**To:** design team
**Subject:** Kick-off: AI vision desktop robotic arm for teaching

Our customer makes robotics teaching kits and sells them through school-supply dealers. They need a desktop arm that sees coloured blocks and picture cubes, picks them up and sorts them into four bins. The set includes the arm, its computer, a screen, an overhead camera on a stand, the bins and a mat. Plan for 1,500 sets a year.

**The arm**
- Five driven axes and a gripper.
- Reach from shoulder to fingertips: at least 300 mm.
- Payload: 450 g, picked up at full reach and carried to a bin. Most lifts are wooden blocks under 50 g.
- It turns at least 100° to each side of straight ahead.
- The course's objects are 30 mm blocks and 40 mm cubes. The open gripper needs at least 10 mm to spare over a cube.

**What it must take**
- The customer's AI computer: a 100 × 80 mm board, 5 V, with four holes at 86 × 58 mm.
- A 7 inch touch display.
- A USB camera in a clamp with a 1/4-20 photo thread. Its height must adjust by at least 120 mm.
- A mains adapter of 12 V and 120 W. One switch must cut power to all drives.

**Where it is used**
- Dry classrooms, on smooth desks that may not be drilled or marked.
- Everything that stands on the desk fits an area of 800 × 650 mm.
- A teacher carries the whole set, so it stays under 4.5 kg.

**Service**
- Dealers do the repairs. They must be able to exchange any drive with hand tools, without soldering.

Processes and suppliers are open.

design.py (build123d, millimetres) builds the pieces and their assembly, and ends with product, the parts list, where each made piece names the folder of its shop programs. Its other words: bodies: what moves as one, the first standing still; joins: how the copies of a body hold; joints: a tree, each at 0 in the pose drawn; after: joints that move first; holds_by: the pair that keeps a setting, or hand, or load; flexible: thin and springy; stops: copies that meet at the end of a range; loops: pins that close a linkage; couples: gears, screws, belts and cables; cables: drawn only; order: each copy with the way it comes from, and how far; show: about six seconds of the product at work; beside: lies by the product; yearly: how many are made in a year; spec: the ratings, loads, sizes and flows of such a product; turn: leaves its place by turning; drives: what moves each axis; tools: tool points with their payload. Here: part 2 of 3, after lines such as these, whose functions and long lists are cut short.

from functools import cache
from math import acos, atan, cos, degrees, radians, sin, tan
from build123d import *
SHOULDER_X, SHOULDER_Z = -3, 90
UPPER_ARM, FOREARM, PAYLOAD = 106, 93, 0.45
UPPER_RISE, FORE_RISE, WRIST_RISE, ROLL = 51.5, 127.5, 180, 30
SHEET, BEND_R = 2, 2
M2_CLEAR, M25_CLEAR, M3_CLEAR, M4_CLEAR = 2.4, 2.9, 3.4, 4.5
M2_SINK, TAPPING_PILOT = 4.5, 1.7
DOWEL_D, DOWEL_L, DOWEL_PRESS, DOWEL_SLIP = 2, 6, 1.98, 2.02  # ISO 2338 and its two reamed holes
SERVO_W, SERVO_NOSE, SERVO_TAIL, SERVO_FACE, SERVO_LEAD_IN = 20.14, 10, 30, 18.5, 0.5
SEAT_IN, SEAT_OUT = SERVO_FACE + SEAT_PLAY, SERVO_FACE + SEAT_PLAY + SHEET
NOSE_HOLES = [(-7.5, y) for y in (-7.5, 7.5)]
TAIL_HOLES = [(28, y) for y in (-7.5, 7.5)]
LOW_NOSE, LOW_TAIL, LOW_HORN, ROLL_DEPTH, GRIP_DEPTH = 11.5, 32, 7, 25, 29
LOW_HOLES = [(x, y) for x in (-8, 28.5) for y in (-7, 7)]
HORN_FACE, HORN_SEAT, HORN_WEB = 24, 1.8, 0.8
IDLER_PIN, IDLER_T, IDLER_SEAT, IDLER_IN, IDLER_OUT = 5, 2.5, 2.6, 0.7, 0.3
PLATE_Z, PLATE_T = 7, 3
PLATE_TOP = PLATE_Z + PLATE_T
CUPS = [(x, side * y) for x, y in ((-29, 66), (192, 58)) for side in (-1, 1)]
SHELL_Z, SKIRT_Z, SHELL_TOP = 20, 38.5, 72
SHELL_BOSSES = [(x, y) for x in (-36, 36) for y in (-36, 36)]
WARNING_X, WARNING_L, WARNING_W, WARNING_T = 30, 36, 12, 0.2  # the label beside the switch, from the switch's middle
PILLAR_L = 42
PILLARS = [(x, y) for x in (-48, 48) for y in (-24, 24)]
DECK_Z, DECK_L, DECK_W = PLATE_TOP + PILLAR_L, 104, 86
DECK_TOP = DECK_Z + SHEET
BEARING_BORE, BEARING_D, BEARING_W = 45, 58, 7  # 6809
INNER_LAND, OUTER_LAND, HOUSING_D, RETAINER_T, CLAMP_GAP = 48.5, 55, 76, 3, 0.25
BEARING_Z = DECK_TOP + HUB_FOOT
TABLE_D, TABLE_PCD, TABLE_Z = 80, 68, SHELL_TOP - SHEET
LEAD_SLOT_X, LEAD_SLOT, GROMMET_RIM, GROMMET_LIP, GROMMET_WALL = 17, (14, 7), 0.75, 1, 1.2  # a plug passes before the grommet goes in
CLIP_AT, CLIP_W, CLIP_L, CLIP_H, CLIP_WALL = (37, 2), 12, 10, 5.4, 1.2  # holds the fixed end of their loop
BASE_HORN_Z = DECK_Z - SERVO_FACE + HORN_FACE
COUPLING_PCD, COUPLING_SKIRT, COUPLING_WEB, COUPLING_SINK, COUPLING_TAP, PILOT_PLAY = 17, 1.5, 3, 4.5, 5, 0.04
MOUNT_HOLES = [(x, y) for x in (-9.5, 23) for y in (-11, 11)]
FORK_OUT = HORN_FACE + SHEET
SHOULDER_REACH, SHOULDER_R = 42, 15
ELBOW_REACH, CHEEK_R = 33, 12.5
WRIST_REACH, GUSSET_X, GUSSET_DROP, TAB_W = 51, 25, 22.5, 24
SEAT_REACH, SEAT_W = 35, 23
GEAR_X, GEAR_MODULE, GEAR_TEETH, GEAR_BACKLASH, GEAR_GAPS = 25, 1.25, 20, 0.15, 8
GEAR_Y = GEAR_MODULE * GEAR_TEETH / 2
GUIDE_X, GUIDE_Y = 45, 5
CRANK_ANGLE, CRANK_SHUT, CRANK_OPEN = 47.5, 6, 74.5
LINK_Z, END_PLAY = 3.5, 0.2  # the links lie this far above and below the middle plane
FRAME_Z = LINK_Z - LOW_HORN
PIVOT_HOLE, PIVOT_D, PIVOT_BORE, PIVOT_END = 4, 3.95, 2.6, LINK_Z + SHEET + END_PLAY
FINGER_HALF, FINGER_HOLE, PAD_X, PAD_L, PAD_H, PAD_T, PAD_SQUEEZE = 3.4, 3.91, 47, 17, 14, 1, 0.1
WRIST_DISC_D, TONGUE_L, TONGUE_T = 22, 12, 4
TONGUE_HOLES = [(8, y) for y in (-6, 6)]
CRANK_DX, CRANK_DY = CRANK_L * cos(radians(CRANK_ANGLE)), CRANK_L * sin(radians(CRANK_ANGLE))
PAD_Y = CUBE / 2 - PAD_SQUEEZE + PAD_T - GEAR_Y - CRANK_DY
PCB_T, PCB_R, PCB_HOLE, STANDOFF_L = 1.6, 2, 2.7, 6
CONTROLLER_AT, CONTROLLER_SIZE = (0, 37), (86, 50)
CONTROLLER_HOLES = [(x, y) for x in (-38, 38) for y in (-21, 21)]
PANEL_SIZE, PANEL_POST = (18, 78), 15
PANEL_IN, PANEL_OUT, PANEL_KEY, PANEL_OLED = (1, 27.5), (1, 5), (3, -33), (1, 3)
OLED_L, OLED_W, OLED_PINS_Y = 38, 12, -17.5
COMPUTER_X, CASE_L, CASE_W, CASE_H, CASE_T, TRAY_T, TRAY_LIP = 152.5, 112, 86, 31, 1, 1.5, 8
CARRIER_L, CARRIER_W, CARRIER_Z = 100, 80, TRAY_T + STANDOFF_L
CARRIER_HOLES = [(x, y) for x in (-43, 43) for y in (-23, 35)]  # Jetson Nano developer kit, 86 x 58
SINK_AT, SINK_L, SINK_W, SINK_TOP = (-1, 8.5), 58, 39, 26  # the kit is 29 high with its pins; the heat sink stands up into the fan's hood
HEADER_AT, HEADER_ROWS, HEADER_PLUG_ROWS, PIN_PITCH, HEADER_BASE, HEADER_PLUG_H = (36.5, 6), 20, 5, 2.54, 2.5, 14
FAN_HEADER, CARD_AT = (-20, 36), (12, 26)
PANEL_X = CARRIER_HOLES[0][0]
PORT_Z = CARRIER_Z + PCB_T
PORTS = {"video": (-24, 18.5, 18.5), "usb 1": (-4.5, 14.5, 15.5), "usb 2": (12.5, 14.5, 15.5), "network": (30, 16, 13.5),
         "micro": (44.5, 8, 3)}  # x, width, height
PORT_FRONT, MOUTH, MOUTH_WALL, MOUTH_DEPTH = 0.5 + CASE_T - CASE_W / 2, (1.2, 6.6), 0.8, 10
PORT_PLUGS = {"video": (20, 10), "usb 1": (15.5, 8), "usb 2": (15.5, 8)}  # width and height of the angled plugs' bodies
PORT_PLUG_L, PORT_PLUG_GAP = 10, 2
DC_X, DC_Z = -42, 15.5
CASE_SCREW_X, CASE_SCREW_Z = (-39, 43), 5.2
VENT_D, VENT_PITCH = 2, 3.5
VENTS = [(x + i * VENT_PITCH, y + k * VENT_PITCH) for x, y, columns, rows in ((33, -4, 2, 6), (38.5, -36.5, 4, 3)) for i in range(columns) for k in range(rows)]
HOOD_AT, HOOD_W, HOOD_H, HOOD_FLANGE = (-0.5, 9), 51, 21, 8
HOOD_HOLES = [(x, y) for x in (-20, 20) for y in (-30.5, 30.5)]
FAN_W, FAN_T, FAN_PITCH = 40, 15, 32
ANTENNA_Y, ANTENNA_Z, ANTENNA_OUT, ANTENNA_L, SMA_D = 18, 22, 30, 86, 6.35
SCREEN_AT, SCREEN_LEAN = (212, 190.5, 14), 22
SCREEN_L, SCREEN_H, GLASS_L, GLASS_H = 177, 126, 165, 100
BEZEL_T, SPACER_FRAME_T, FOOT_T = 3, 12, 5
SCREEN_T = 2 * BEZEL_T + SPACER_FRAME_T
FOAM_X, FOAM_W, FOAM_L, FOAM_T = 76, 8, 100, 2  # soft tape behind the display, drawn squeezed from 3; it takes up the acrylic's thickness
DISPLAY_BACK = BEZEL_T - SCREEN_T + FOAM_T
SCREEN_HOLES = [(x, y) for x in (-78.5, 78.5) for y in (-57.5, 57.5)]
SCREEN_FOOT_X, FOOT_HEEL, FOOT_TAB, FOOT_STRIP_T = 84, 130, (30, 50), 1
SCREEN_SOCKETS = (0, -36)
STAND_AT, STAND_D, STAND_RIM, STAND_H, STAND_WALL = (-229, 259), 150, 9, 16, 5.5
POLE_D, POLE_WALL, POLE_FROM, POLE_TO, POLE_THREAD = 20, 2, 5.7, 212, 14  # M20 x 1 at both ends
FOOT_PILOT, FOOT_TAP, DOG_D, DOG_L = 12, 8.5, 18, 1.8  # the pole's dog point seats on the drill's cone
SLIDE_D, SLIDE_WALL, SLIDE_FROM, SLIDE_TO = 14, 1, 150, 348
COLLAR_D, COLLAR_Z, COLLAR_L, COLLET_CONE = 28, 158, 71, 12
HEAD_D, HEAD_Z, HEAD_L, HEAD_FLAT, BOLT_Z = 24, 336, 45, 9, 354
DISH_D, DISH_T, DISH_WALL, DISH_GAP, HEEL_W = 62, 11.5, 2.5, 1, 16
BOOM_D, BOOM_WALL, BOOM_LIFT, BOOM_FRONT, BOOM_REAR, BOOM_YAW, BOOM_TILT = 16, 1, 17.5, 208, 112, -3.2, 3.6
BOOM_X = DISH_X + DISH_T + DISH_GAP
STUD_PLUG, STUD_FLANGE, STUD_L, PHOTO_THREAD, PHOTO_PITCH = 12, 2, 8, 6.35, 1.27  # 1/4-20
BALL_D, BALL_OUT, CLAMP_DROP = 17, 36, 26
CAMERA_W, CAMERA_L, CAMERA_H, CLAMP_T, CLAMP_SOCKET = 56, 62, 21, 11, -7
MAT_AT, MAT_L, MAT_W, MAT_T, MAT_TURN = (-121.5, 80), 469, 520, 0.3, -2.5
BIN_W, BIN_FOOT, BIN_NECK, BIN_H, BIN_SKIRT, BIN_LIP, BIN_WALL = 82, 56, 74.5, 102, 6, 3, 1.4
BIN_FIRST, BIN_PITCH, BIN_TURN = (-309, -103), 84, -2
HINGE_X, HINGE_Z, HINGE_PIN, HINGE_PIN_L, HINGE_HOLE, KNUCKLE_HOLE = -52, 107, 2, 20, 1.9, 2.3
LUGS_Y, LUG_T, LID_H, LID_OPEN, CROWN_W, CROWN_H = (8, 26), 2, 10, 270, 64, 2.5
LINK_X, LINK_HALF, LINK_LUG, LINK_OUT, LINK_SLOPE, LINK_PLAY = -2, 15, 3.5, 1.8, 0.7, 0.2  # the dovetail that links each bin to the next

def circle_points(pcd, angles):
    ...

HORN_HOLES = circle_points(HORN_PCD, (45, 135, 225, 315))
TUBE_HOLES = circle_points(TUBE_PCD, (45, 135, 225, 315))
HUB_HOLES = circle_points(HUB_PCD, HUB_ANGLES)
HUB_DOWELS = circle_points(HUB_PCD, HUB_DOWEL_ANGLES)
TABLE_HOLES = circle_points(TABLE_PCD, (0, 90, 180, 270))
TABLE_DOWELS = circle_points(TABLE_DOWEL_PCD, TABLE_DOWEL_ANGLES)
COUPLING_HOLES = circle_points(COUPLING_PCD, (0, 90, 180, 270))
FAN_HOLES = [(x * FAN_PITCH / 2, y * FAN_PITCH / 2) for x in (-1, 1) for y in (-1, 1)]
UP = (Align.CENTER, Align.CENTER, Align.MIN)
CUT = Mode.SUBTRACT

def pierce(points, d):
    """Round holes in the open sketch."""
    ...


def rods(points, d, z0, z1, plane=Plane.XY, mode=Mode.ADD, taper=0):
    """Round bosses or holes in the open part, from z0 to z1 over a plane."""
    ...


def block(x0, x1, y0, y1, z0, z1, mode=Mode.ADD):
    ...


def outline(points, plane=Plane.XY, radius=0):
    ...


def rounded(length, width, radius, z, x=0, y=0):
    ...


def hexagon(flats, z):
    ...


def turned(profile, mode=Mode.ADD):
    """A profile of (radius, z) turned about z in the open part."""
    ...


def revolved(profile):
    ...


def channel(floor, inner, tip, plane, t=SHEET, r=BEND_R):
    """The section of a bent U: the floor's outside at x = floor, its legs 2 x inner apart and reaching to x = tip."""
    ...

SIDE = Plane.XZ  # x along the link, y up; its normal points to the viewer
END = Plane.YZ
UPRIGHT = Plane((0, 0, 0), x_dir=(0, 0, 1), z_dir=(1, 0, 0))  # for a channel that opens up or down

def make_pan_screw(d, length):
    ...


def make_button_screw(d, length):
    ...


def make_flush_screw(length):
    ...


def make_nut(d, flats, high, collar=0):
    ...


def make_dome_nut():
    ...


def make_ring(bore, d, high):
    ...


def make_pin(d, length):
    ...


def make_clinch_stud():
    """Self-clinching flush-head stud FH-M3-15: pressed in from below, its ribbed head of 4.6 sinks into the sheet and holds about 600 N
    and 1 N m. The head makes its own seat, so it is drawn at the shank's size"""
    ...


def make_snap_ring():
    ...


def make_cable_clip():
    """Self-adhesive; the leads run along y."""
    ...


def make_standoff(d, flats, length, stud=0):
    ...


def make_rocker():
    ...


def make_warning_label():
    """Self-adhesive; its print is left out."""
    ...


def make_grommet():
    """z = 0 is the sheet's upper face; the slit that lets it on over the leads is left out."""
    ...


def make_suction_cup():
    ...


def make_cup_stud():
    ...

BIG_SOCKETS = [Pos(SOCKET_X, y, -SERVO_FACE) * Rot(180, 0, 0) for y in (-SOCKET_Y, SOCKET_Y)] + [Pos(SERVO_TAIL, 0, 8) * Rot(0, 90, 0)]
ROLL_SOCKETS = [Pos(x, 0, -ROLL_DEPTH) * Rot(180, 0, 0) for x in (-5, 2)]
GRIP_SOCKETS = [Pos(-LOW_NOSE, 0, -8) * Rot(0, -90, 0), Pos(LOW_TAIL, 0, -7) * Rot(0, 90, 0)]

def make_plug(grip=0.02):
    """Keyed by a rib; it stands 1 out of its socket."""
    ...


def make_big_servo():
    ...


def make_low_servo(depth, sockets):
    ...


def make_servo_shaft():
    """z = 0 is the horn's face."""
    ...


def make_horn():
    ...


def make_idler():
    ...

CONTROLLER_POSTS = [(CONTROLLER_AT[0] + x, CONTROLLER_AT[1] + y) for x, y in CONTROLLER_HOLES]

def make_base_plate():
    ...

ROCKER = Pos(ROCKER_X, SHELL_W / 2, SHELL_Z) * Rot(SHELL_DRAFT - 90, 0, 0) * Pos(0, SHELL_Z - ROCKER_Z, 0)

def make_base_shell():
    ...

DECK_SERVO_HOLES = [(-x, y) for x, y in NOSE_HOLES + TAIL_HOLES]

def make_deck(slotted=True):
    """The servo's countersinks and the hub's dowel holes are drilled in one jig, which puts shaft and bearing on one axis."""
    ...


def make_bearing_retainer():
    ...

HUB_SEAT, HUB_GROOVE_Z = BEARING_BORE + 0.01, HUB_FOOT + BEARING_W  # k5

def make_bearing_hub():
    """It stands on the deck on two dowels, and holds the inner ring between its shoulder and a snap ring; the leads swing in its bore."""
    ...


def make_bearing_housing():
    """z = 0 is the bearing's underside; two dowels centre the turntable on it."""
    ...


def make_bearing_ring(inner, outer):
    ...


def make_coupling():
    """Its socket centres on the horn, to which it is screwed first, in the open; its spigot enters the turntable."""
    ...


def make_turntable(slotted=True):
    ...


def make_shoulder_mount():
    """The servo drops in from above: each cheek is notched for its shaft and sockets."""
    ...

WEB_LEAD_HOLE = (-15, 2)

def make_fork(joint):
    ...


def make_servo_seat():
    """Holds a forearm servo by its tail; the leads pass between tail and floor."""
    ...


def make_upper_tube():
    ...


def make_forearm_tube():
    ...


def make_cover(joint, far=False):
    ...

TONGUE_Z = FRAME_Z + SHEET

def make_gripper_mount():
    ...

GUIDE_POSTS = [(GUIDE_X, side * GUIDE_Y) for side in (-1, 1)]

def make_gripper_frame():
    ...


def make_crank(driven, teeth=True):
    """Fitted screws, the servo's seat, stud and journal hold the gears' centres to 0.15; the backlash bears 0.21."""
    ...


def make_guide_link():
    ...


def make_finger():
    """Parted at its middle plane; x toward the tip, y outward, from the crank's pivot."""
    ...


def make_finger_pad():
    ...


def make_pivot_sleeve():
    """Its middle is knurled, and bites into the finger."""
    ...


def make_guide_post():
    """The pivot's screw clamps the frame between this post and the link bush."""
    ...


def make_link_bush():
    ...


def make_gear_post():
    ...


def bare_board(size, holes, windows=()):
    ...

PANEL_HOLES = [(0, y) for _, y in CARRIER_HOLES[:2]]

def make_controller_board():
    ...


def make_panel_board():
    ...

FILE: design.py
def make_status_display():
    """0.91 inch OLED on its header."""
    with BuildPart() as part:
        block(-5, 5, OLED_PINS_Y - 1.25, OLED_PINS_Y + 1.25, 0, 2.5)
        block(-OLED_W / 2, OLED_W / 2, -OLED_L / 2, OLED_L / 2, 2.5, 3.7)
        block(-5.7, 5.7, -14, 16, 3.7, 5.2)
    return part.part


def make_panel_key():
    with BuildPart() as part:
        block(-3, 3, -3, 3, 0, 4)
        extrude(rounded(9, 9, 2, 4), amount=6, taper=4)
    return part.part


def header_pins(rows, side):
    """Two rows of square pins about the origin, from the header's base up."""
    with BuildPart(mode=Mode.PRIVATE) as pins:
        with GridLocations(PIN_PITCH, PIN_PITCH, 2, rows):
            Box(side, side, 6, align=UP)
    return pins.part


def make_computer_board():
    """The carrier, with its power jack, headers, wireless card and socket, and the GPU module under its heat sink."""
    with BuildPart() as part:
        add(bare_board((CARRIER_L, CARRIER_W), CARRIER_HOLES))
        block(DC_X - 4.5, DC_X + 4.5, PORT_FRONT, -28, PCB_T, PCB_T + 11)
        rods([(DC_X, DC_Z - CARRIER_Z)], 6.2, 33, CASE_W / 2, SIDE, CUT)
        rods([(DC_X, DC_Z - CARRIER_Z)], 2, 33, 40.5, SIDE)
        with Locations((*HEADER_AT, PCB_T)):
            Box(2 * PIN_PITCH, HEADER_ROWS * PIN_PITCH, HEADER_BASE, align=UP)
        with Locations((*HEADER_AT, PCB_T + HEADER_BASE)):
            add(header_pins(HEADER_ROWS, 0.64))
        with Locations((*FAN_HEADER, PCB_T)):
            Box(10.2, 5.8, 7, align=UP)
        with Locations((*CARD_AT, PCB_T)):
            Box(30, 22, 2.5, align=UP)
        block(-35, 33, -16, -11, PCB_T, PCB_T + 5)
        block(-34, 33, -15, 30, PCB_T + 5, PCB_T + 6.2)
        with Locations((*SINK_AT, PCB_T + 6.2)):
            Box(SINK_L, SINK_W, 4, align=UP)
            with GridLocations(0, (SINK_W - 1.2) / 9, 1, 10):
                Box(SINK_L, 1.2, SINK_TOP - PCB_T - 6.2, align=UP)
    return part.part


def make_header_plug():
    """On pins 1 to 10 of the 40-pin header: 5 V, ground, I2C, the serial line and the key."""
    with BuildPart() as part:
        Box(2 * PIN_PITCH, HEADER_PLUG_ROWS * PIN_PITCH, HEADER_PLUG_H, align=UP)
        add(header_pins(HEADER_PLUG_ROWS, 0.6), mode=CUT)
    return part.part


def make_port_plug(port):
    """An HDMI or USB A plug whose lead leaves downward; z = 0 is the carrier's top, y = 0 the socket's mouth."""
    half, (w, h), (z0, z1) = PORTS[port][1] / 2 - MOUTH_WALL + 0.02, PORT_PLUGS[port], MOUTH
    with BuildPart() as part:
        with Locations((0, -PORT_PLUG_GAP - PORT_PLUG_L / 2, (z0 + z1) / 2)):
            Box(w, PORT_PLUG_L, h)
        fillet(part.edges(), 1.5)
        block(-half, half, -PORT_PLUG_GAP, MOUTH_DEPTH - 1, z0 - 0.02, z1 + 0.02)
        block(0.8 - half, half - 0.8, 0, MOUTH_DEPTH, z1 - 2.7, z1 - 0.6, CUT)
    return part.part


def make_computer_ports():
    with BuildPart() as part:
        block(-33, 48, -CARRIER_W / 2, -36, 0, 0.4)
        for name, (x, w, h) in PORTS.items():
            block(x - w / 2, x + w / 2, PORT_FRONT, PORT_FRONT + (6 if name == "micro" else 16), 0, h)
            mouths = {"network": [(2, h - 1.5)], "micro": [(0.5, h - 0.5)]}.get(name, [MOUTH, (h - 6.4, h - 0.8)])
            half = w / 2 - (2 if name == "network" else MOUTH_WALL)
            for z0, z1 in mouths:
                block(x - half, x + half, PORT_FRONT, PORT_FRONT + (4 if name == "micro" else MOUTH_DEPTH), z0, z1, CUT)
                if len(mouths) == 2:
                    block(x - half + 1, x + half - 1, PORT_FRONT + 0.5, PORT_FRONT + MOUTH_DEPTH, z1 - 2.6, z1 - 0.8)
    return part.part


def make_computer_tray():
    inner = CASE_W / 2 - CASE_T - TRAY_T
    with BuildPart() as part:
        extrude(channel(0, inner, TRAY_LIP, UPRIGHT, TRAY_T, TRAY_T), amount=CARRIER_L / 2 - 2, both=True)
        rods(CARRIER_HOLES, M25_CLEAR, 0, TRAY_T, mode=CUT)
        rods([(x, CASE_SCREW_Z) for x in CASE_SCREW_X], TAPPING_PILOT, -50, 50, SIDE, CUT)
    return part.part


CASE_HOOD_HOLES = [(HOOD_AT[0] + x, HOOD_AT[1] + y) for x, y in HOOD_HOLES]


def make_computer_case():
    """A lid with four walls folded down; the corners stay open by a relief."""
    relief, bottom = 2 * CASE_T + 0.5, 0.5
    slit_from, slit_to = (PORTS[name][0] + side * (PORTS[name][1] + 1) / 2 for name, side in (("video", -1), ("micro", 1)))
    with BuildPart() as part:
        extrude(channel(CASE_H, CASE_W / 2 - CASE_T, bottom, UPRIGHT, CASE_T, CASE_T), amount=CASE_L / 2 - relief, both=True)
        extrude(channel(CASE_H, CASE_L / 2 - CASE_T, bottom, Plane((0, 0, 0), x_dir=(0, 0, 1), z_dir=(0, 1, 0)), CASE_T, CASE_T), amount=CASE_W / 2 - relief,
                both=True)
        for side in (-1, 1):
            y = side * (CASE_W - CASE_T) / 2
            block(-CASE_L / 2, CASE_L / 2, y - CASE_T / 2, y + CASE_T / 2, bottom, CASE_H - relief - 0.5)
        extrude(rounded(SINK_L + 2, SINK_W + 3, 1.5, CASE_H - CASE_T, *SINK_AT), amount=CASE_T, mode=CUT)
        extrude(rounded(18, 76, 2, CASE_H - CASE_T, PANEL_X + 1.5, -0.5), amount=CASE_T, mode=CUT)
        rods(VENTS, VENT_D, CASE_H - CASE_T, CASE_H, mode=CUT)
        rods(CASE_HOOD_HOLES, TAPPING_PILOT, CASE_H - CASE_T, CASE_H, mode=CUT)
        with BuildSketch(SIDE.offset(CASE_W / 2)):
            for x, w, h in PORTS.values():
                with Locations((x, PORT_Z + h / 2)):
                    Rectangle(w + 1, h + 0.7)
            with Locations(((slit_from + slit_to) / 2, PORT_Z)):  # one slit along the carrier's edge joins the ports' windows
                Rectangle(slit_to - slit_from, 2 * PCB_T)
            with Locations((DC_X, DC_Z)):
                Circle(3.5)
            with Locations((DC_X + 2, CASE_H - 5)):
                Circle(VENT_D / 2)
        extrude(amount=-CASE_T, mode=CUT)
        rods([(x, CASE_SCREW_Z) for x in CASE_SCREW_X], M2_CLEAR, -50, 50, SIDE, CUT)
        rods([(y, ANTENNA_Z) for y in (-ANTENNA_Y, ANTENNA_Y)], SMA_D + 0.25, CASE_L / 2 - CASE_T, CASE_L / 2, END, CUT)
    return part.part


def make_fan_hood():
    half, t = HOOD_W / 2, CASE_T
    with BuildPart() as part:
        extrude(channel(HOOD_H, half - t, 2 * t, UPRIGHT, t, t), amount=half, both=True)
        for side in (-1, 1):  # each flange is half of a low channel
            with BuildSketch(UPRIGHT.shift_origin((0, side * (half + HOOD_FLANGE), 0))) as flange:
                add(channel(0, HOOD_FLANGE, 2 * t, Plane.XY, t, t))
                split(bisect_by=Plane.XZ, keep=Keep.BOTTOM if side > 0 else Keep.TOP)
            extrude(flange.sketch, amount=half, both=True)
        rods([(0, 0)], FAN_W - 2.5, HOOD_H - t, HOOD_H, mode=CUT)
        rods(FAN_HOLES, M3_CLEAR, HOOD_H - t, HOOD_H, mode=CUT)
        rods(HOOD_HOLES, M2_CLEAR, 0, t, mode=CUT)
    return part.part


def make_fan():
    """Frame and rotor are drawn in one."""
    with BuildPart() as part:
        extrude(rounded(FAN_W, FAN_W, 3, -FAN_T + 0.5), amount=FAN_T - 0.5)
        rods([(0, 0)], FAN_W - 2, -FAN_T + 2, 0, mode=CUT)
        rods(circle_points(28, (45, 135, 225, 315)), 9.5, -FAN_T, -FAN_T + 2, mode=CUT)
        rods([(0, 0)], 21, -FAN_T + 2, -0.5)
        with Locations(*[Rot(0, 0, k * 360 / 7) * Pos(14, 0, -6) * Rot(48, 0, 0) for k in range(7)]):
            Box(8.4, 10, 0.8)
        rods(FAN_HOLES, 3, 0, -8, mode=CUT)
    return part.part


def make_antenna_socket():
    """SMA bulkhead socket; z = 0 is the wall's inside."""
    with BuildPart() as part:
        extrude(hexagon(8, -2), amount=2)
        rods([(0, 0)], SMA_D, 0, 9)
        rods([(0, 0)], 3, -7, -2)
    return part.part


def make_antenna():
    """z along the socket, the rod hinged up along x; its hinge is drawn rigid."""
    with BuildPart() as part:
        turned([(0, 4), (4.4, 4), (4.4, 16), (3.6, 17), (3.6, ANTENNA_OUT), (0, ANTENNA_OUT)])
        rods([(0, 0)], SMA_D, 4, 9.2, mode=CUT)
        rods(circle_points(9.2, range(0, 360, 30)), 1, 5, 11, mode=CUT)  # the sleeve's grip
        turned([(3.2, 22.5), (4, 22.5), (4, 23.3), (3.2, 23.3)], CUT)  # the swivel's seam
        with Locations(Pos(-6, 0, ANTENNA_OUT) * Rot(0, 90, 0)):
            add(revolved([(0, 0), (3.4, 0), (4.2, 1), (4.2, 20), (3.7, ANTENNA_L + 3.5), (2.6, ANTENNA_L + 5.5), (0, ANTENNA_L + 6.2)]))
    return part.part


# ================================================================ screen: z toward the viewer, from the middle of its face
def screen_plate(t, window=None):
    with BuildPart() as part:
        with BuildSketch():
            RectangleRounded(SCREEN_L, SCREEN_H, 5)
            pierce(SCREEN_HOLES, M25_CLEAR)
            if window:
                Rectangle(*window, mode=CUT)
        extrude(amount=t)
    return part.part


def make_screen_bezel():
    return screen_plate(BEZEL_T, (GLASS_L + 0.4, GLASS_H + 0.4))


def make_screen_frame():
    return screen_plate(SPACER_FRAME_T, (GLASS_L + 0.4, GLASS_H + 4.4))


def make_screen_back():
    with BuildPart() as part:
        add(screen_plate(BEZEL_T))
        for x in (-SCREEN_FOOT_X, SCREEN_FOOT_X):
            block(x - FOOT_T / 2 - 0.1, x + FOOT_T / 2 + 0.1, FOOT_TAB[0] - SCREEN_H / 2 - 0.1, FOOT_TAB[1] - SCREEN_H / 2 + 0.1, 0, BEZEL_T, CUT)
        extrude(rounded(40, 14, 3, 0, *SCREEN_SOCKETS), amount=BEZEL_T, mode=CUT)  # HDMI and USB sockets
    return part.part


def make_display():
    with BuildPart() as part:
        block(-GLASS_L / 2, GLASS_L / 2, -GLASS_H / 2, GLASS_H / 2, -BEZEL_T, -0.3)
        block(-GLASS_L / 2, GLASS_L / 2, -GLASS_H / 2 - 2, GLASS_H / 2 + 2, -BEZEL_T - 4, -BEZEL_T)
        rods([(x, y) for x in (-FOAM_X, FOAM_X) for y in (-46, 46)], 7, DISPLAY_BACK, -BEZEL_T - 4)
        with Locations((*SCREEN_SOCKETS, DISPLAY_BACK)):
            Box(34, 8, -BEZEL_T - 4 - DISPLAY_BACK, align=UP)
    return part.part


def make_foam_tape():
    with BuildPart() as part:
        block(-FOAM_W / 2, FOAM_W / 2, -FOAM_L / 2, FOAM_L / 2, 0, FOAM_T)
    return part.part


def make_foot_strip():
    """Under a screen foot, and drawn in its axes."""
    with BuildPart() as part:
        block(1.5, FOOT_HEEL, 0, FOOT_STRIP_T, 0, FOOT_T)
    return part.part


def make_screen_foot():
    """x runs back from the screen's lower edge, y up from the desk."""
    lean = radians(SCREEN_LEAN)
    on = lambda up, deep: (up * sin(lean) + deep * cos(lean), SCREEN_AT[2] + up * cos(lean) - deep * sin(lean))
    tab = SCREEN_T - BEZEL_T + 0.2
    with BuildPart() as part:
        extrude(outline([(1.5, FOOT_STRIP_T), (FOOT_HEEL, FOOT_STRIP_T), (FOOT_HEEL, 6), on(62, SCREEN_T + 5), on(62, SCREEN_T), on(FOOT_TAB[1], SCREEN_T), on(FOOT_TAB[1], tab),
                         on(FOOT_TAB[0], tab),
                         on(FOOT_TAB[0], SCREEN_T), on(0, SCREEN_T), on(0, 1.6)]), amount=FOOT_T, dir=(0, 0, 1))
    return part.part


# ================================================================ camera stand
def tapped_hole(start, end):
    """M20 x 1 in the open part, with the drill's run-on and point."""
    r, on = POLE_D / 2, 1 if end > start else -1
    turned([(0, start), (r, start), (r, end), (r - 0.5, end), (r - 0.5, end + 1.5 * on), (0, end + 7.2 * on)], CUT)


def make_stand_foot(tapped=True):
    r, w = STAND_D / 2, STAND_WALL
    with BuildPart() as part:
        with BuildSketch(SIDE) as section:
            with BuildLine():
                FilletPolyline((r, 0), (r - 0.5, STAND_RIM), (22, STAND_H), (0, STAND_H), radius=3)
                FilletPolyline((0, 2), (15, 2), (16, STAND_H - w), (r - w - 2, STAND_RIM - w + 0.5), (r - w - 1, 0), radius=2)
                Line((0, STAND_H), (0, 2))
                Line((r - w - 1, 0), (r, 0))
            make_face()
        revolve(axis=Axis.Z)
        if tapped:
            rods([(0, 0)], FOOT_PILOT, 0, STAND_H, mode=CUT)
            tapped_hole(STAND_H, STAND_H - FOOT_TAP)
    return part.part


POLE_SEAT, BOOM_SEAT = SLIDE_D - 0.2, BOOM_D - 2 * BOOM_WALL + 0.3  # turned to fit
POLE_SEAT_L, STUD_SEAT = SLIDE_TO - HEAD_Z, BOOM_SEAT + 0.05
GROOVE_D, GROOVE_Z, GUIDE_L, GUIDE_SLIT = SLIDE_D - 0.8, 2, 10, 1.5
GUIDE_D, GUIDE_BORE = POLE_D - 2 * POLE_WALL - 0.3, GROOVE_D + 0.05


def make_upper_pole():
    r, bore, seat, length = SLIDE_D / 2, SLIDE_D / 2 - SLIDE_WALL, POLE_SEAT / 2, SLIDE_TO - SLIDE_FROM
    groove_end, seat_end = GROOVE_Z + GUIDE_L + 0.2, length - POLE_SEAT_L
    return revolved([(bore, 0), (r - 0.5, 0), (r, 1), (r, GROOVE_Z), (GROOVE_D / 2, GROOVE_Z), (GROOVE_D / 2, groove_end), (r, groove_end),
                     (r, seat_end - 1), (seat, seat_end), (seat, length - 0.4), (seat - 0.4, length), (bore, length)])


def make_pole_guide():
    """A slit ring, sprung into the upper pole's groove; it steadies that pole and stops it under the collet."""
    with BuildPart() as part:
        add(make_ring(GUIDE_BORE, GUIDE_D, GUIDE_L))
        block(0, POLE_D, -GUIDE_SLIT / 2, GUIDE_SLIT / 2, 0, GUIDE_L, CUT)
    return part.part


def make_boom():
    r, bore, seat = BOOM_D / 2, BOOM_D / 2 - BOOM_WALL, BOOM_SEAT / 2
    return revolved([(seat + 0.3, 0), (r, 0), (r, BOOM_FRONT + BOOM_REAR), (bore, BOOM_FRONT + BOOM_REAR), (bore, STUD_PLUG + 2), (seat, STUD_PLUG + 1),
                     (seat, 0.3)])


def make_boom_stud():
    """Its knurled plug is pressed into the boom, along which z runs."""
    plug, stud, tip = STUD_SEAT / 2, PHOTO_THREAD / 2, -STUD_FLANGE - STUD_L
    return revolved([(0, tip), (stud - 0.8, tip), (stud, tip + 0.8), (stud, -STUD_FLANGE), (BOOM_D / 2 - 0.1, -STUD_FLANGE), (BOOM_D / 2 - 0.1, 0), (plug, 0),
                     (plug, STUD_PLUG - 0.5), (plug - 0.5, STUD_PLUG), (0, STUD_PLUG)])


def make_lower_pole():
    r, bore, length = POLE_D / 2, POLE_D / 2 - POLE_WALL, POLE_TO - POLE_FROM
    return revolved([(bore, 0), (DOG_D / 2, 0), (DOG_D / 2, DOG_L), (r, DOG_L + 1), (r, length - 0.7), (r - 0.7, length), (bore, length)])


COLLET_TIP, COLLET_BASE, COLLET_FOOT = SLIDE_D / 2 + 0.9, SLIDE_D / 2 + 1.55, 4.5
COLLET_BORE, COLLET_SLIT, COLLET_SQUEEZE, CONE_Z = SLIDE_D - 0.08, 1.5, 0.04, POLE_TO - COLLAR_Z
COLLAR_THREAD = (CONE_Z - POLE_THREAD + 3, CONE_Z + 2.5)  # two turns are left for tightening


def make_collar(tapped=True):
    """Screwed down on the lower pole, its cone closes the collet."""
    r = COLLAR_D / 2
    with BuildPart() as part:
        turned([(POLE_D / 2 + 0.8, 0), (r - 0.5, 0), (r - 1.3, COLLAR_L - 1.2), (r - 2.3, COLLAR_L), (SLIDE_D / 2 + 0.3, COLLAR_L),
                (SLIDE_D / 2 + 0.35, COLLAR_L - 2.5),
                (COLLET_TIP - 0.25, COLLAR_L - 2.5), (COLLET_TIP - COLLET_SQUEEZE, CONE_Z + COLLET_CONE),
                (COLLET_BASE - COLLET_SQUEEZE, CONE_Z + COLLET_FOOT), (POLE_D / 2 - 0.9, CONE_Z + COLLET_FOOT - 0.3),
                (POLE_D / 2 - 0.7, COLLAR_THREAD[0]), (POLE_D / 2 + 0.3, COLLAR_THREAD[0])])
        rods(circle_points(COLLAR_D - 2.4, range(0, 360, 20)), 3, 0, COLLAR_L - 8, taper=0.7)
        if tapped:
            tapped_hole(*COLLAR_THREAD)
    return part.part


def make_collet():
    """z = 0 sits on the lower pole's end; the slit lets the cone close it."""
    with BuildPart() as part:
        turned([(COLLET_BORE / 2, 0), (COLLET_BASE, 0), (COLLET_BASE, COLLET_FOOT), (COLLET_TIP, COLLET_CONE), (COLLET_BORE / 2 + 0.3, COLLET_CONE),
                (COLLET_BORE / 2, COLLET_CONE - 0.3)])
        block(0, POLE_D, -COLLET_SLIT / 2, COLLET_SLIT / 2, 0, COLLET_CONE, CUT)
    return part.part


HEAD_BORE, HEAD_SCREW_Z = POLE_SEAT + 0.05, POLE_SEAT_L / 2  # a set screw from behind holds the head


def make_pole_head():
    r, deep = HEAD_D / 2, POLE_SEAT_L
    with BuildPart() as part:
        turned([(HEAD_BORE / 2 + 0.5, 0), (r - 0.5, 0), (r, 0.5), (r, HEAD_L - 9), (r - 2.5, HEAD_L - 6.5), (r - 2.5, HEAD_L), (3, HEAD_L), (3, HEAD_L + 7),
                (0, HEAD_L + 7),
                (0, deep), (HEAD_BORE / 2, deep), (HEAD_BORE / 2, 0.5)])
        block(HEAD_FLAT, r, -r, r, 0, HEAD_L, CUT)
        block(-r, -HEAD_FLAT, -r, r, 0, HEAD_L, CUT)
        rods([(0, BOLT_Z - HEAD_Z)], 6, -r, r, END, CUT)  # tapped, so that the bolt stands still when the knob is turned
        rods([(0, HEAD_SCREW_Z)], 4, -r, 0, SIDE, CUT)
    return part.part


def dish_body():
    with BuildPart() as part:
        rods([(0, 0)], DISH_D, 0, DISH_T, taper=3)
        fillet(part.edges().sort_by(Axis.Z)[-1], 3)
    return part.part


def make_clamp_dish():
    """Two of them bear on each other at the heel and squeeze the boom, which lies along x in their notches."""
    with BuildPart() as part:
        add(dish_body())
        rods([(0, 0)], DISH_D - 2 * DISH_WALL, 0, DISH_T - DISH_WALL, mode=CUT, taper=3)
        rods([(0, 0)], 11.5, DISH_T - DISH_WALL, 0.5, taper=1)
        for x in (-10, 10):  # saddle ribs
            rib = outline([(x - 0.7, 0), (x + 0.7, 0), (x + 0.9, DISH_T - 2), (x - 0.9, DISH_T - 2)], SIDE)
            add(extrude(rib, amount=DISH_D, both=True, mode=Mode.PRIVATE) & dish_body())
        with BuildSketch():  # the heel: a stretch of the rim that stands proud
            Circle(DISH_D / 2 - 0.2)
            Circle(DISH_D / 2 - DISH_WALL, mode=CUT)
            with Locations((0, -DISH_D / 2)):
                Rectangle(HEEL_W, DISH_D / 2, mode=Mode.INTERSECT)
        extrude(amount=-DISH_GAP)
        block(2, 5, 0.7 - DISH_D / 2, DISH_WALL - DISH_D / 2, -DISH_GAP - 1.5, -DISH_GAP)  # a tooth and a notch keep the two in line
        block(-5.1, -1.9, -DISH_D / 2, DISH_WALL + 1 - DISH_D / 2, -DISH_GAP, 0.7, CUT)
        rods([(0, 0)], 6.4, 0, DISH_T, mode=CUT, taper=0.5)
        rods([(BOOM_LIFT, -DISH_GAP)], BOOM_D, -DISH_D, DISH_D, END, CUT)
    return part.part


def make_wing_knob():
    with BuildPart() as part:
        turned([(0, 0), (11, 0), (10, 12), (7, 18), (0, 18)])
        extrude(outline([(-20, 11), (-9, 8), (9, 8), (20, 11), (20, 22), (11, 27), (-11, 27), (-20, 22)], SIDE, 3), amount=3, both=True)
        rods([(0, 0)], 6, 0, 16, mode=CUT)
    return part.part


def make_boom_cap():
    return revolved([(BOOM_D / 2 - 0.2, -22), (10.5, -22), (10.5, 1), (8.5, 3), (0, 3), (0, 0), (BOOM_D / 2 - 0.2, 0)])


def make_ball_head():
    """Along y from the ball's centre; the slot lets the stem hang down, the thumb screw locks the ball."""
    with BuildPart() as part:
        rods([(0, 0)], 29, -BALL_OUT, 4, SIDE)
        chamfer(part.edges().filter_by(GeomType.CIRCLE), 2)
        rods([(0, 0)], PHOTO_THREAD, -BALL_OUT, 10 - BALL_OUT, SIDE, CUT)
        rods([(0, 0)], 15, 0, 5, SIDE, CUT)
        Sphere(BALL_D / 2, mode=CUT)
        block(-3, 3, -5, 4, -15, 0, CUT)
        rods([(0, 14)], 6, 13, 18)
        rods([(0, 14)], 12, 18, 29)
        rods([(x, y + 14) for x, y in circle_points(12.6, range(0, 360, 30))], 1.6, 20, 29, mode=CUT)
    return part.part


def make_ball_stud():
    with BuildPart() as part:
        Sphere(BALL_D / 2 + 0.01)
        rods([(0, 0)], 5, -5, -23)
    return part.part


def make_ball_plate():
    """With its 1/4-20 stud."""
    with BuildPart() as part:
        rods([(0, 0)], 30, -17, -CLAMP_DROP)
        rods([(0, 0)], PHOTO_THREAD, -CLAMP_DROP, -CLAMP_DROP - 6)
        rods([(0, 0)], 5, -17, -24, mode=CUT)
    return part.part


def make_phone_clamp():
    half = CAMERA_W / 2
    with BuildPart() as part:
        extrude(rounded(2 * half + 20, 56, 4, -CLAMP_T - 14), amount=CLAMP_T + 14)
        block(-half - 4, half + 4, -30, 30, -CLAMP_T - 14, -CLAMP_T, CUT)
        for side in (-1, 1):
            block(*sorted((side * half, side * (half + 4))), -20, 20, -CLAMP_T - 13, -CLAMP_T - 3)
        block(half - 6, half + 4, -30, -18, -CLAMP_T, 0, CUT)
        block(half - 6, half + 4, 18, 30, -CLAMP_T, 0, CUT)
        rods([(CLAMP_SOCKET, 0)], PHOTO_THREAD, 0, -8, mode=CUT)
    return part.part


def make_camera():
    with BuildPart() as part:
        side = [(CAMERA_W / 2 - 4, -CAMERA_L / 2), (CAMERA_W / 2, -12), (CAMERA_W / 2, CAMERA_L / 2)]
        extrude(outline(side + [(-x, y) for x, y in side[::-1]], Plane.XY.offset(-CAMERA_H), 4), amount=CAMERA_H, dir=(0, 0, 1))
        fillet(part.edges().group_by(Axis.Z)[0] + part.edges().group_by(Axis.Z)[-1], 2)
        nose = -CAMERA_L / 2  # its front leans back
        extrude(outline([(nose - 1, -CAMERA_H), (nose + 6, 1), (nose - 1, 1)], END), amount=CAMERA_W, both=True, mode=CUT)
    return part.part


def make_lens():
    return revolved([(0, 0), (9.5, 0), (9.5, -9.5), (9, -10), (7, -10), (4, -8), (0, -8.6)])


# ================================================================ sorting set
def make_mat():
    with BuildPart() as part:
        extrude(rounded(MAT_L, MAT_W, 1, 0), amount=MAT_T)
    return part.part


@cache
def make_block(size):
    with BuildPart() as part:
        extrude(rounded(size, size, size / 30, 0), amount=size)
    return part.part


BIN_SHIFT = 3  # the front wall is steeper than the back


def bin_body(wall=0):
    """The tub's outside, or with a wall its room."""
    grow = (BIN_NECK - BIN_FOOT) / BIN_H
    with BuildPart() as part:
        foot = BIN_FOOT + wall * (grow - 2)
        loft([rounded(foot, foot, 7 - wall, wall, BIN_SHIFT), rounded(BIN_NECK - 2 * wall, BIN_NECK - 2 * wall, 7 - wall, BIN_H)], ruled=True)
        fillet(part.edges().group_by(Axis.Z)[0], 2.4 - wall)
    return part.part

def make_bin(drilled=True):
    half, skirt = BIN_W / 2, BIN_H - BIN_SKIRT
    with BuildPart() as part:
        extrude(rounded(BIN_W, BIN_W, 10, BIN_H), amount=-BIN_SKIRT, taper=1.5)
        for side in (-1, 1):  # two hooks on one flank, and on the other the tenons that slide down into the next bin's hooks
            root, slant = LINK_HALF - LINK_PLAY - LINK_SLOPE * (BIN_PITCH - BIN_W), LINK_SLOPE * LINK_OUT
            hook = [(LINK_HALF, -0.8), (LINK_HALF, 0), (LINK_HALF - slant, LINK_OUT), (LINK_HALF + LINK_LUG, LINK_OUT), (LINK_HALF + LINK_LUG, -0.8)]
            tenon = [(root, -0.8), (root, 0), (root + slant, LINK_OUT), (root - LINK_LUG, LINK_OUT), (root - LINK_LUG, -0.8)]
            for flank, lug in ((-1, hook), (1, tenon)):
                plan = outline([(LINK_X + side * x, flank * (half + out)) for x, out in lug], Plane.XY.offset(BIN_H), 0.3)
                extrude(plan, amount=BIN_SKIRT, dir=(0, 0, -1), taper=0.6)
        for y in [side * y for y in LUGS_Y for side in (-1, 1)]:
            extrude(outline([(1 - half, skirt), (1 - half, BIN_H), (-half - 1, BIN_H), (HINGE_X + 2.3, HINGE_Z + 2.3), (HINGE_X - 1.8, HINGE_Z - 2.7),
                             (-half - 1, skirt)], SIDE.offset(-y)),
                    amount=LUG_T / 2, both=True)
            rods([(HINGE_X, HINGE_Z)], 6.6, -y - LUG_T / 2, -y + LUG_T / 2, SIDE)
        rods([(HINGE_X - 2.15, HINGE_Z)], 2.2, -LUGS_Y[0], LUGS_Y[0], SIDE)
        extrude(rounded(BIN_W - 2 * BIN_WALL - 0.3, BIN_W - 2 * BIN_WALL - 0.3, 10 - BIN_WALL, skirt), amount=BIN_SKIRT - BIN_WALL, taper=1.5, mode=CUT)
        add(bin_body())
        extrude(rounded(BIN_NECK, BIN_NECK, 7, BIN_H), amount=BIN_LIP, taper=2)
        add(bin_body(BIN_WALL), mode=CUT)
        extrude(rounded(BIN_NECK - 2 * BIN_WALL, BIN_NECK - 2 * BIN_WALL, 7 - BIN_WALL, BIN_H), amount=BIN_LIP, taper=-2, mode=CUT)
        if drilled:
            rods([(HINGE_X, HINGE_Z)], HINGE_HOLE, -half, half, SIDE, CUT)
    return part.part


LID_Z = BIN_H - HINGE_Z
LID_REAR = -HINGE_X - BIN_W / 2


def lid_body(wall=0):
    """From the hinge, as it lies shut."""
    with BuildPart() as part:
        extrude(rounded(BIN_W - 2 * wall, BIN_W - 2 * wall, 10 - wall, LID_Z, -HINGE_X), amount=LID_H - CROWN_H - wall, taper=3)
        fillet(part.edges().group_by(Axis.Z)[-1], 3 - wall)
        extrude(rounded(CROWN_W - 1.2 * wall, CROWN_W - 1.2 * wall, 8 - wall, LID_Z + LID_H - CROWN_H - wall, -HINGE_X), amount=CROWN_H, taper=30)
    return part.part


def make_bin_lid(drilled=True):
    front, inner, outer = LID_REAR + BIN_W, LUGS_Y[0] + LUG_T / 2 + 0.3, LUGS_Y[1] - LUG_T / 2 - 0.3
    with BuildPart() as part:
        add(lid_body())
        for side in (-1, 1):
            extrude(outline([(-0.5, -2.1), (LID_REAR, LID_Z), (LID_REAR + 1, LID_Z), (LID_REAR + 1, LID_Z + 2.4), (0.5, 0.6)],
                            SIDE.offset(side * (inner + outer) / 2)),
                    amount=(outer - inner) / 2, both=True)
            rods([(0, 0)], 4.4, side * inner, side * outer, SIDE)
        extrude(rounded(14, 30, 2.5, LID_Z, front - 1.5), amount=2, taper=2)  # the handle
        extrude(rounded(3.4, 25, 1, LID_Z, front + 1.9), amount=2, taper=-2, mode=CUT)
        add(lid_body(BIN_WALL), mode=CUT)
        if drilled:
            rods([(0, 0)], KNUCKLE_HOLE, -BIN_W / 2, BIN_W / 2, SIDE, CUT)
    return part.part


# ================================================================ where everything stands
FLIP = Rot(180, 0, 0)
FAR, NEAR = Rot(-90, 0, 0), Rot(90, 0, 0)  # z toward +y, z toward -y
AHEAD, BACK = Rot(0, 90, 0), Rot(0, -90, 0)  # z toward +x, z toward -x
HALF_TURN = Rot(0, 180, 0)

UPPER = Pos(SHOULDER_X, 0, SHOULDER_Z) * Rot(0, -UPPER_RISE, 0)
ELBOW_FORK = UPPER * Pos(UPPER_ARM, 0, 0) * HALF_TURN
FORE = UPPER * Pos(UPPER_ARM, 0, 0) * Rot(0, UPPER_RISE - FORE_RISE, 0)
FORE_END = FORE * Pos(FOREARM, 0, 0) * HALF_TURN
WRIST = FORE * Pos(FOREARM, 0, 0) * Rot(0, FORE_RISE - WRIST_RISE, 0) * FLIP
HAND = WRIST * Pos(WRIST_REACH - SHEET + LOW_HORN, 0, 0) * Rot(-ROLL, 0, 0)

BIG_SERVOS = [Pos(0, 0, DECK_Z - SERVO_FACE) * Rot(0, 0, 180), Pos(SHOULDER_X, 0, SHOULDER_Z) * FAR, FORE * FAR, FORE_END * FAR]
ROLL_SERVO = WRIST * Pos(WRIST_REACH - SHEET, 0, 0) * AHEAD
GRIP_SERVO = HAND * Pos(GEAR_X, -GEAR_Y, FRAME_Z) * Rot(0, 0, 90)
FAR_CHEEKS, NEAR_CHEEKS = [UPPER * FAR, ELBOW_FORK * FAR, WRIST * NEAR], [UPPER * NEAR, ELBOW_FORK * NEAR, WRIST * FAR]
HORNS = [Pos(0, 0, BASE_HORN_Z), *(c * Pos(0, 0, HORN_FACE) for c in FAR_CHEEKS), HAND * AHEAD, GRIP_SERVO * Pos(0, 0, LOW_HORN)]
IDLERS = [c * Pos(0, 0, HORN_FACE) for c in NEAR_CHEEKS]
PLUGS = [*(servo * BIG_SOCKETS[k] for servo, k in zip(BIG_SERVOS, (2, 2, 1, 0))), *(ROLL_SERVO * s for s in ROLL_SOCKETS), GRIP_SERVO * GRIP_SOCKETS[0]]
GROMMETS = [Pos(LEAD_SLOT_X, 0, SHELL_TOP + SHEET), WRIST * Pos(WRIST_REACH, *WEB_LEAD_HOLE) * Location(END)]
PLUG_SERVOS = [f"Joint servo-{k}" for k in (1, 2, 3, 4)] + ["Roll servo-1", "Roll servo-1", "Grip servo-1"]
CRANKS = [HAND * Pos(GEAR_X, side * GEAR_Y, LINK_Z) * Rot(0, 0, side * CRANK_ANGLE) for side in (-1, 1)]
GUIDES = [HAND * Pos(GUIDE_X, side * GUIDE_Y, z) * Rot(0, 0, side * CRANK_ANGLE) for side in (-1, 1) for z in (LINK_Z, -LINK_Z - SHEET)]
FINGERS = [HAND * turn * Pos(GEAR_X + CRANK_DX, GEAR_Y + CRANK_DY, 0) for turn in (FLIP, Pos())]
SLEEVES = [HAND * Pos(x + CRANK_DX, side * (y + CRANK_DY), 0) for side in (-1, 1) for x, y in ((GEAR_X, GEAR_Y), (GUIDE_X, GUIDE_Y))]
PIVOTS = [*SLEEVES, *(HAND * Pos(x, y, 0) for x, y in GUIDE_POSTS)]

CONTROLLER = Pos(*CONTROLLER_AT, PLATE_TOP + STANDOFF_L)
COMPUTER = Pos(COMPUTER_X, 0, PLATE_TOP)
PANEL = COMPUTER * Pos(PANEL_X, 0, PORT_Z + PANEL_POST)
HEADER_PLUG = COMPUTER * Pos(HEADER_AT[0], HEADER_AT[1] - (HEADER_ROWS - HEADER_PLUG_ROWS) * PIN_PITCH / 2, PORT_Z + HEADER_BASE)
# The leads of screen and camera are plugged in for use
PORT_PLACES = {name: COMPUTER * Pos(PORTS[name][0], PORT_FRONT, PORT_Z) for name in PORT_PLUGS}
HOOD = COMPUTER * Pos(*HOOD_AT, CASE_H)
ANTENNAS = [COMPUTER * Pos(CASE_L / 2 - CASE_T, y, ANTENNA_Z) * AHEAD * Rot(0, 0, 180) for y in (-ANTENNA_Y, ANTENNA_Y)]
SCREEN = Pos(*SCREEN_AT) * Rot(90 - SCREEN_LEAN, 0, 0) * Pos(0, SCREEN_H / 2, 0)
SCREEN_FEET = [Pos(SCREEN_AT[0] + x - FOOT_T / 2, SCREEN_AT[1], 0) * Location(END) for x in (-SCREEN_FOOT_X, SCREEN_FOOT_X)]
STAND = Pos(*STAND_AT, MAT_T) * Rot(0, 0, BOOM_YAW)
BOOM = STAND * Pos(0, 0, BOLT_Z) * Rot(BOOM_TILT, 0, 0)
BALL = BOOM * Pos(BOOM_X, -BOOM_FRONT - STUD_FLANGE - BALL_OUT, BOOM_LIFT)
PLUMB = BALL * Rot(-BOOM_TILT, 0, 0)
CLAMP = PLUMB * Pos(-CLAMP_SOCKET, 0, -CLAMP_DROP)
CAMERA = CLAMP * Pos(0, -12, -CLAMP_T)
BINS = [Pos(*BIN_FIRST, MAT_T) * Rot(0, 0, BIN_TURN) * Pos(0, k * BIN_PITCH, 0) for k in range(4)]
HINGES = [b * Pos(HINGE_X, 0, HINGE_Z) for b in BINS]


def at(frame, points, z, turn=Pos()):
    """A place at each point of a pattern."""
    return [frame * Pos(x, y, z) * turn for x, y in points]


def web(frame, reach):
    """The inside of a fork's web, z looking back at the joint."""
    return frame * Pos(reach - SHEET, 0, 0) * BACK


def on_mat(spots):
    return [Pos(x, y, MAT_T) * Rot(0, 0, turn) for x, y, turn in spots]


def both_faces(servo, holes):
    return at(servo, holes, SEAT_OUT) + at(servo, holes, -SEAT_OUT, FLIP)


WORLD = Pos()
WEBS = [web(UPPER, SHOULDER_REACH), web(ELBOW_FORK, ELBOW_REACH), web(FORE, SEAT_REACH), web(FORE_END, SEAT_REACH)]
BOARD_SCREWS = at(CONTROLLER, CONTROLLER_HOLES, PCB_T) + at(COMPUTER, CARRIER_HOLES[2:], PORT_Z) + at(PANEL, PANEL_HOLES, PCB_T)
LID_SCREWS = [COMPUTER * Pos(x, side * CASE_W / 2, CASE_SCREW_Z) * turn for side, turn in ((-1, NEAR), (1, FAR)) for x in CASE_SCREW_X]

if __name__ == "__main__":
    big_servo, shaft, horn, idler, plug = make_big_servo(), make_servo_shaft(), make_horn(), make_idler(), make_plug()
    cup, cup_stud, dome_nut, cup_washer = make_suction_cup(), make_cup_stud(), make_dome_nut(), make_ring(4.3, 9, 0.8)
    pillar, standoff, panel_post = make_standoff(3, 5, PILLAR_L), make_standoff(2.5, 4.5, STANDOFF_L, 4), make_standoff(2.5, 4.5, PANEL_POST, 6)
    dowel, seat, link = make_pin(DOWEL_D, DOWEL_L), make_servo_seat(), make_guide_link()
    finger, pad, sleeve, post = make_finger(), make_finger_pad(), make_pivot_sleeve(), make_guide_post()
    socket, antenna, screen_foot, dish = make_antenna_socket(), make_antenna(), make_screen_foot(), make_clamp_dish()
    tub, lid, hinge_pin = make_bin(), make_bin_lid(), make_pin(HINGE_PIN, HINGE_PIN_L)
    assembly = Compound(children=[
        Pos(0, 0, PLATE_Z) * make_base_plate(),  # Base plate-1
        *[p * cup for p in at(WORLD, CUPS, 0)],  # Suction cup
        *[p * cup_stud for p in at(WORLD, CUPS, 0)],  # Cup stud
        *[p * cup_washer for p in at(WORLD, CUPS, PLATE_TOP)],  # Cup washer
        *[p * dome_nut for p in at(WORLD, CUPS, PLATE_TOP + 0.8)],  # Dome nut
        *[p * standoff for p in at(WORLD, CONTROLLER_POSTS, PLATE_TOP) + at(COMPUTER, CARRIER_HOLES, TRAY_T)],  # Standoff
        CONTROLLER * make_controller_board(),  # Controller board-1
        *[p * make_pan_screw(2.5, 5) for p in BOARD_SCREWS],  # Board screw
        *[p * pillar for p in at(WORLD, PILLARS, PLATE_TOP)],  # Pillar
        *[p * make_button_screw(3, 8) for p in at(WORLD, PILLARS, DECK_TOP) + at(WORLD, PILLARS, PLATE_Z, FLIP)],  # Pillar screw
        Pos(0, 0, DECK_Z) * make_deck(),  # Deck-1
        WORLD * make_base_shell(),  # Base shell-1
        *[p * make_pan_screw(2.9, 9.5) for p in at(WORLD, SHELL_BOSSES, DECK_Z, FLIP)],  # Shell screw
        ROCKER * make_rocker(),  # Power switch-1
        ROCKER * Pos(WARNING_X, 0, 0) * make_warning_label(),  # Warning label-1
        Pos(*CLIP_AT, PLATE_TOP) * make_cable_clip(),  # Cable clip-1
        Pos(0, 0, DECK_TOP) * make_bearing_hub(),  # Bearing hub-1
        *[p * make_button_screw(2.5, 6) for p in at(WORLD, HUB_HOLES, DECK_Z, FLIP)],  # Hub screw
        *[p * dowel for p in at(WORLD, HUB_DOWELS, DECK_Z) + at(WORLD, TABLE_DOWELS, SHELL_TOP - 0.2, FLIP)],  # Dowel
        Pos(0, 0, DECK_TOP + HUB_GROOVE_Z) * make_snap_ring(),  # Snap ring-1
        Pos(0, 0, BEARING_Z) * make_bearing_ring(BEARING_BORE, 51.4),  # Bearing inner ring-1
        Pos(0, 0, BEARING_Z) * make_bearing_ring(51.6, BEARING_D),  # Bearing outer ring-1
        Pos(0, 0, BEARING_Z) * make_bearing_housing(),  # Bearing housing-1
        Pos(0, 0, BEARING_Z - RETAINER_T) * make_bearing_retainer(),  # Bearing retainer-1
        Pos(0, 0, BASE_HORN_Z) * make_coupling(),  # Coupling-1
        Pos(0, 0, TABLE_Z) * make_turntable(),  # Turntable-1
        *[p * make_button_screw(3, 16) for p in at(WORLD, TABLE_HOLES, SHELL_TOP)],  # Turntable screw
        Pos(0, 0, SHELL_TOP) * make_shoulder_mount(),  # Shoulder mount-1
        *[p * make_pan_screw(2, 6) for p in at(HORNS[0], HORN_HOLES, COUPLING_WEB)],  # Coupling screw
        *[p * make_flush_screw(8) for p in at(WORLD, COUPLING_HOLES, SHELL_TOP + SHEET)],  # Drive screw
        *[p * make_pan_screw(2, 4) for p in at(WORLD, MOUNT_HOLES, SHELL_TOP + SHEET)],  # Mount screw
        *[p * big_servo for p in BIG_SERVOS],  # Joint servo
        *[p * shaft for p in HORNS[:4]],  # Joint servo output
        ROLL_SERVO * make_low_servo(ROLL_DEPTH, ROLL_SOCKETS),  # Roll servo-1
        HORNS[4] * shaft,  # Roll servo output-1
        GRIP_SERVO * make_low_servo(GRIP_DEPTH, GRIP_SOCKETS),  # Grip servo-1
        HORNS[5] * shaft,  # Grip servo output-1
        *[p * horn for p in HORNS],  # Horn
        *[p * idler for p in IDLERS],  # Idler
        *[p * Pos(0, 0, -HORN_SEAT) * make_button_screw(3, 5) for p in HORNS],  # Shaft screw
        *[p * Pos(0, 0, IDLER_OUT - IDLER_SEAT) * make_button_screw(3, 5) for p in IDLERS],  # Idler screw
        *[p * make_flush_screw(5) for h in HORNS[1:4] + IDLERS for p in at(h, HORN_HOLES, SHEET)],  # Fork screw
        *[p * make_pan_screw(2, 5) for h in HORNS[4:] for p in at(h, HORN_HOLES, SHEET)],  # Horn screw
        *[p * make_flush_screw(6) for p in at(WORLD, DECK_SERVO_HOLES, DECK_TOP) + both_faces(BIG_SERVOS[1], NOSE_HOLES)],  # Flush screw
        *[p * make_flush_screw(6) for s in BIG_SERVOS[1:] for p in both_faces(s, TAIL_HOLES)],  # Seat screw
        *[p * make_pan_screw(2, 6) for s in (ROLL_SERVO, GRIP_SERVO) for p in at(s, LOW_HOLES, SHEET)],  # Case screw
        *[p * plug for p in PLUGS],  # Bus plug
        *[p * make_grommet() for p in GROMMETS],  # Grommet
        UPPER * make_fork("shoulder"),  # Shoulder fork-1
        UPPER * Pos(SHOULDER_REACH, 0, 0) * AHEAD * make_upper_tube(),  # Upper tube-1
        ELBOW_FORK * make_fork("elbow"),  # Elbow fork-1
        *[p * seat for p in (FORE, FORE_END)],  # Servo seat
        FORE * Pos(SEAT_REACH, 0, 0) * AHEAD * make_forearm_tube(),  # Forearm tube-1
        *[p * make_flush_screw(6) for w in WEBS for p in at(w, TUBE_HOLES, 0)],  # Tube screw
        WRIST * make_fork("wrist"),  # Wrist fork-1
        UPPER * NEAR * Pos(0, 0, FORK_OUT) * make_cover("shoulder"),  # Shoulder cover left-1
        UPPER * FAR * Pos(0, 0, FORK_OUT) * make_cover("shoulder", True),  # Shoulder cover right-1
        ELBOW_FORK * NEAR * Pos(0, 0, FORK_OUT) * make_cover("elbow"),  # Elbow cover left-1
        ELBOW_FORK * FAR * Pos(0, 0, FORK_OUT) * make_cover("elbow", True),  # Elbow cover right-1
        WRIST * FAR * Pos(0, 0, FORK_OUT) * make_cover("wrist", True),  # Wrist cover left-1
        WRIST * NEAR * Pos(0, 0, FORK_OUT) * make_cover("wrist"),  # Wrist cover right-1
        HAND * make_gripper_mount(),  # Gripper mount-1
        HAND * Pos(0, 0, FRAME_Z) * make_gripper_frame(),  # Gripper frame-1
        *[p * make_button_screw(3, 12) for p in at(HAND, TONGUE_HOLES, TONGUE_Z + TONGUE_T)],  # Frame screw
        *[p * make_nut(3, 5.5, 2.4, 4) for p in at(HAND, TONGUE_HOLES, FRAME_Z, FLIP)],  # Frame nut
        CRANKS[0] * make_crank(True),  # Drive crank-1
        CRANKS[1] * make_crank(False),  # Idle crank-1
        HAND * Pos(GEAR_X, GEAR_Y, FRAME_Z) * make_clinch_stud(),  # Gear stud-1
        HAND * Pos(GEAR_X, GEAR_Y, 0) * make_gear_post(),  # Gear post-1
        HAND * Pos(GEAR_X, GEAR_Y, PIVOT_END) * make_ring(3.2, 7, 0.5),  # Gear washer-1
        HAND * Pos(GEAR_X, GEAR_Y, PIVOT_END + 0.5) * make_nut(3, 5.5, 2.4, 4),  # Gear nut-1
        *[p * post for p in PIVOTS[4:]],  # Guide post
        *[p * FLIP * make_link_bush() for p in PIVOTS[4:]],  # Link bush
        *[p * link for p in GUIDES],  # Guide link
        *[p * finger for p in FINGERS],  # Finger
        *[p * Pos(PAD_X, PAD_Y, 0) * NEAR * pad for p in FINGERS],  # Finger pad
        *[p * sleeve for p in SLEEVES],  # Pivot sleeve
        *[p * Pos(0, 0, PIVOT_END) * make_pan_screw(2.5, 16) for p in PIVOTS],  # Pivot screw
        *[p * Pos(0, 0, -PIVOT_END) * FLIP * make_nut(2.5, 5, 2, 2.75) for p in PIVOTS],  # Pivot nut
        COMPUTER * make_computer_tray(),  # Computer tray-1
        COMPUTER * Pos(0, 0, CARRIER_Z) * make_computer_board(),  # Computer board-1
        COMPUTER * Pos(0, 0, PORT_Z) * make_computer_ports(),  # Computer ports-1
        HEADER_PLUG * make_header_plug(),  # Header plug-1
        PORT_PLACES["video"] * make_port_plug("video"),  # HDMI plug-1
        *[PORT_PLACES[name] * make_port_plug("usb 1") for name in ("usb 1", "usb 2")],  # USB plug
        *[p * panel_post for p in at(COMPUTER, CARRIER_HOLES[:2], PORT_Z)],  # Panel post
        PANEL * make_panel_board(),  # Panel board-1
        PANEL * Pos(*PANEL_OLED, PCB_T) * make_status_display(),  # Status display-1
        PANEL * Pos(*PANEL_KEY, PCB_T) * make_panel_key(),  # Panel key-1
        COMPUTER * make_computer_case(),  # Computer case-1
        *[p * make_pan_screw(2.2, 4.5) for p in LID_SCREWS],  # Lid screw
        HOOD * make_fan_hood(),  # Fan hood-1
        *[p * make_pan_screw(2.2, 4.5) for p in at(HOOD, HOOD_HOLES, CASE_T)],  # Hood screw
        HOOD * Pos(0, 0, HOOD_H - CASE_T) * make_fan(),  # Fan-1
        *[p * make_button_screw(3, 8) for p in at(HOOD, FAN_HOLES, HOOD_H)],  # Fan screw
        *[p * socket for p in ANTENNAS],  # Antenna socket
        *[p * Pos(0, 0, CASE_T) * make_nut(SMA_D, 8, 2) for p in ANTENNAS],  # Antenna nut
        *[p * antenna for p in ANTENNAS],  # Antenna
        SCREEN * Pos(0, 0, -BEZEL_T) * make_screen_bezel(),  # Screen bezel-1
        SCREEN * Pos(0, 0, BEZEL_T - SCREEN_T) * make_screen_frame(),  # Screen frame-1
        SCREEN * Pos(0, 0, -SCREEN_T) * make_screen_back(),  # Screen back-1
        SCREEN * make_display(),  # Display-1
        *[SCREEN * Pos(x, 0, BEZEL_T - SCREEN_T) * make_foam_tape() for x in (-FOAM_X, FOAM_X)],  # Foam tape
        *[p * make_button_screw(2.5, 25) for p in at(SCREEN, SCREEN_HOLES, 0)],  # Screen screw
        *[p * make_nut(2.5, 5, 2) for p in at(SCREEN, SCREEN_HOLES, -SCREEN_T, FLIP * Rot(0, 0, 30))],  # Screen nut
        *[p * screen_foot for p in SCREEN_FEET],  # Screen foot
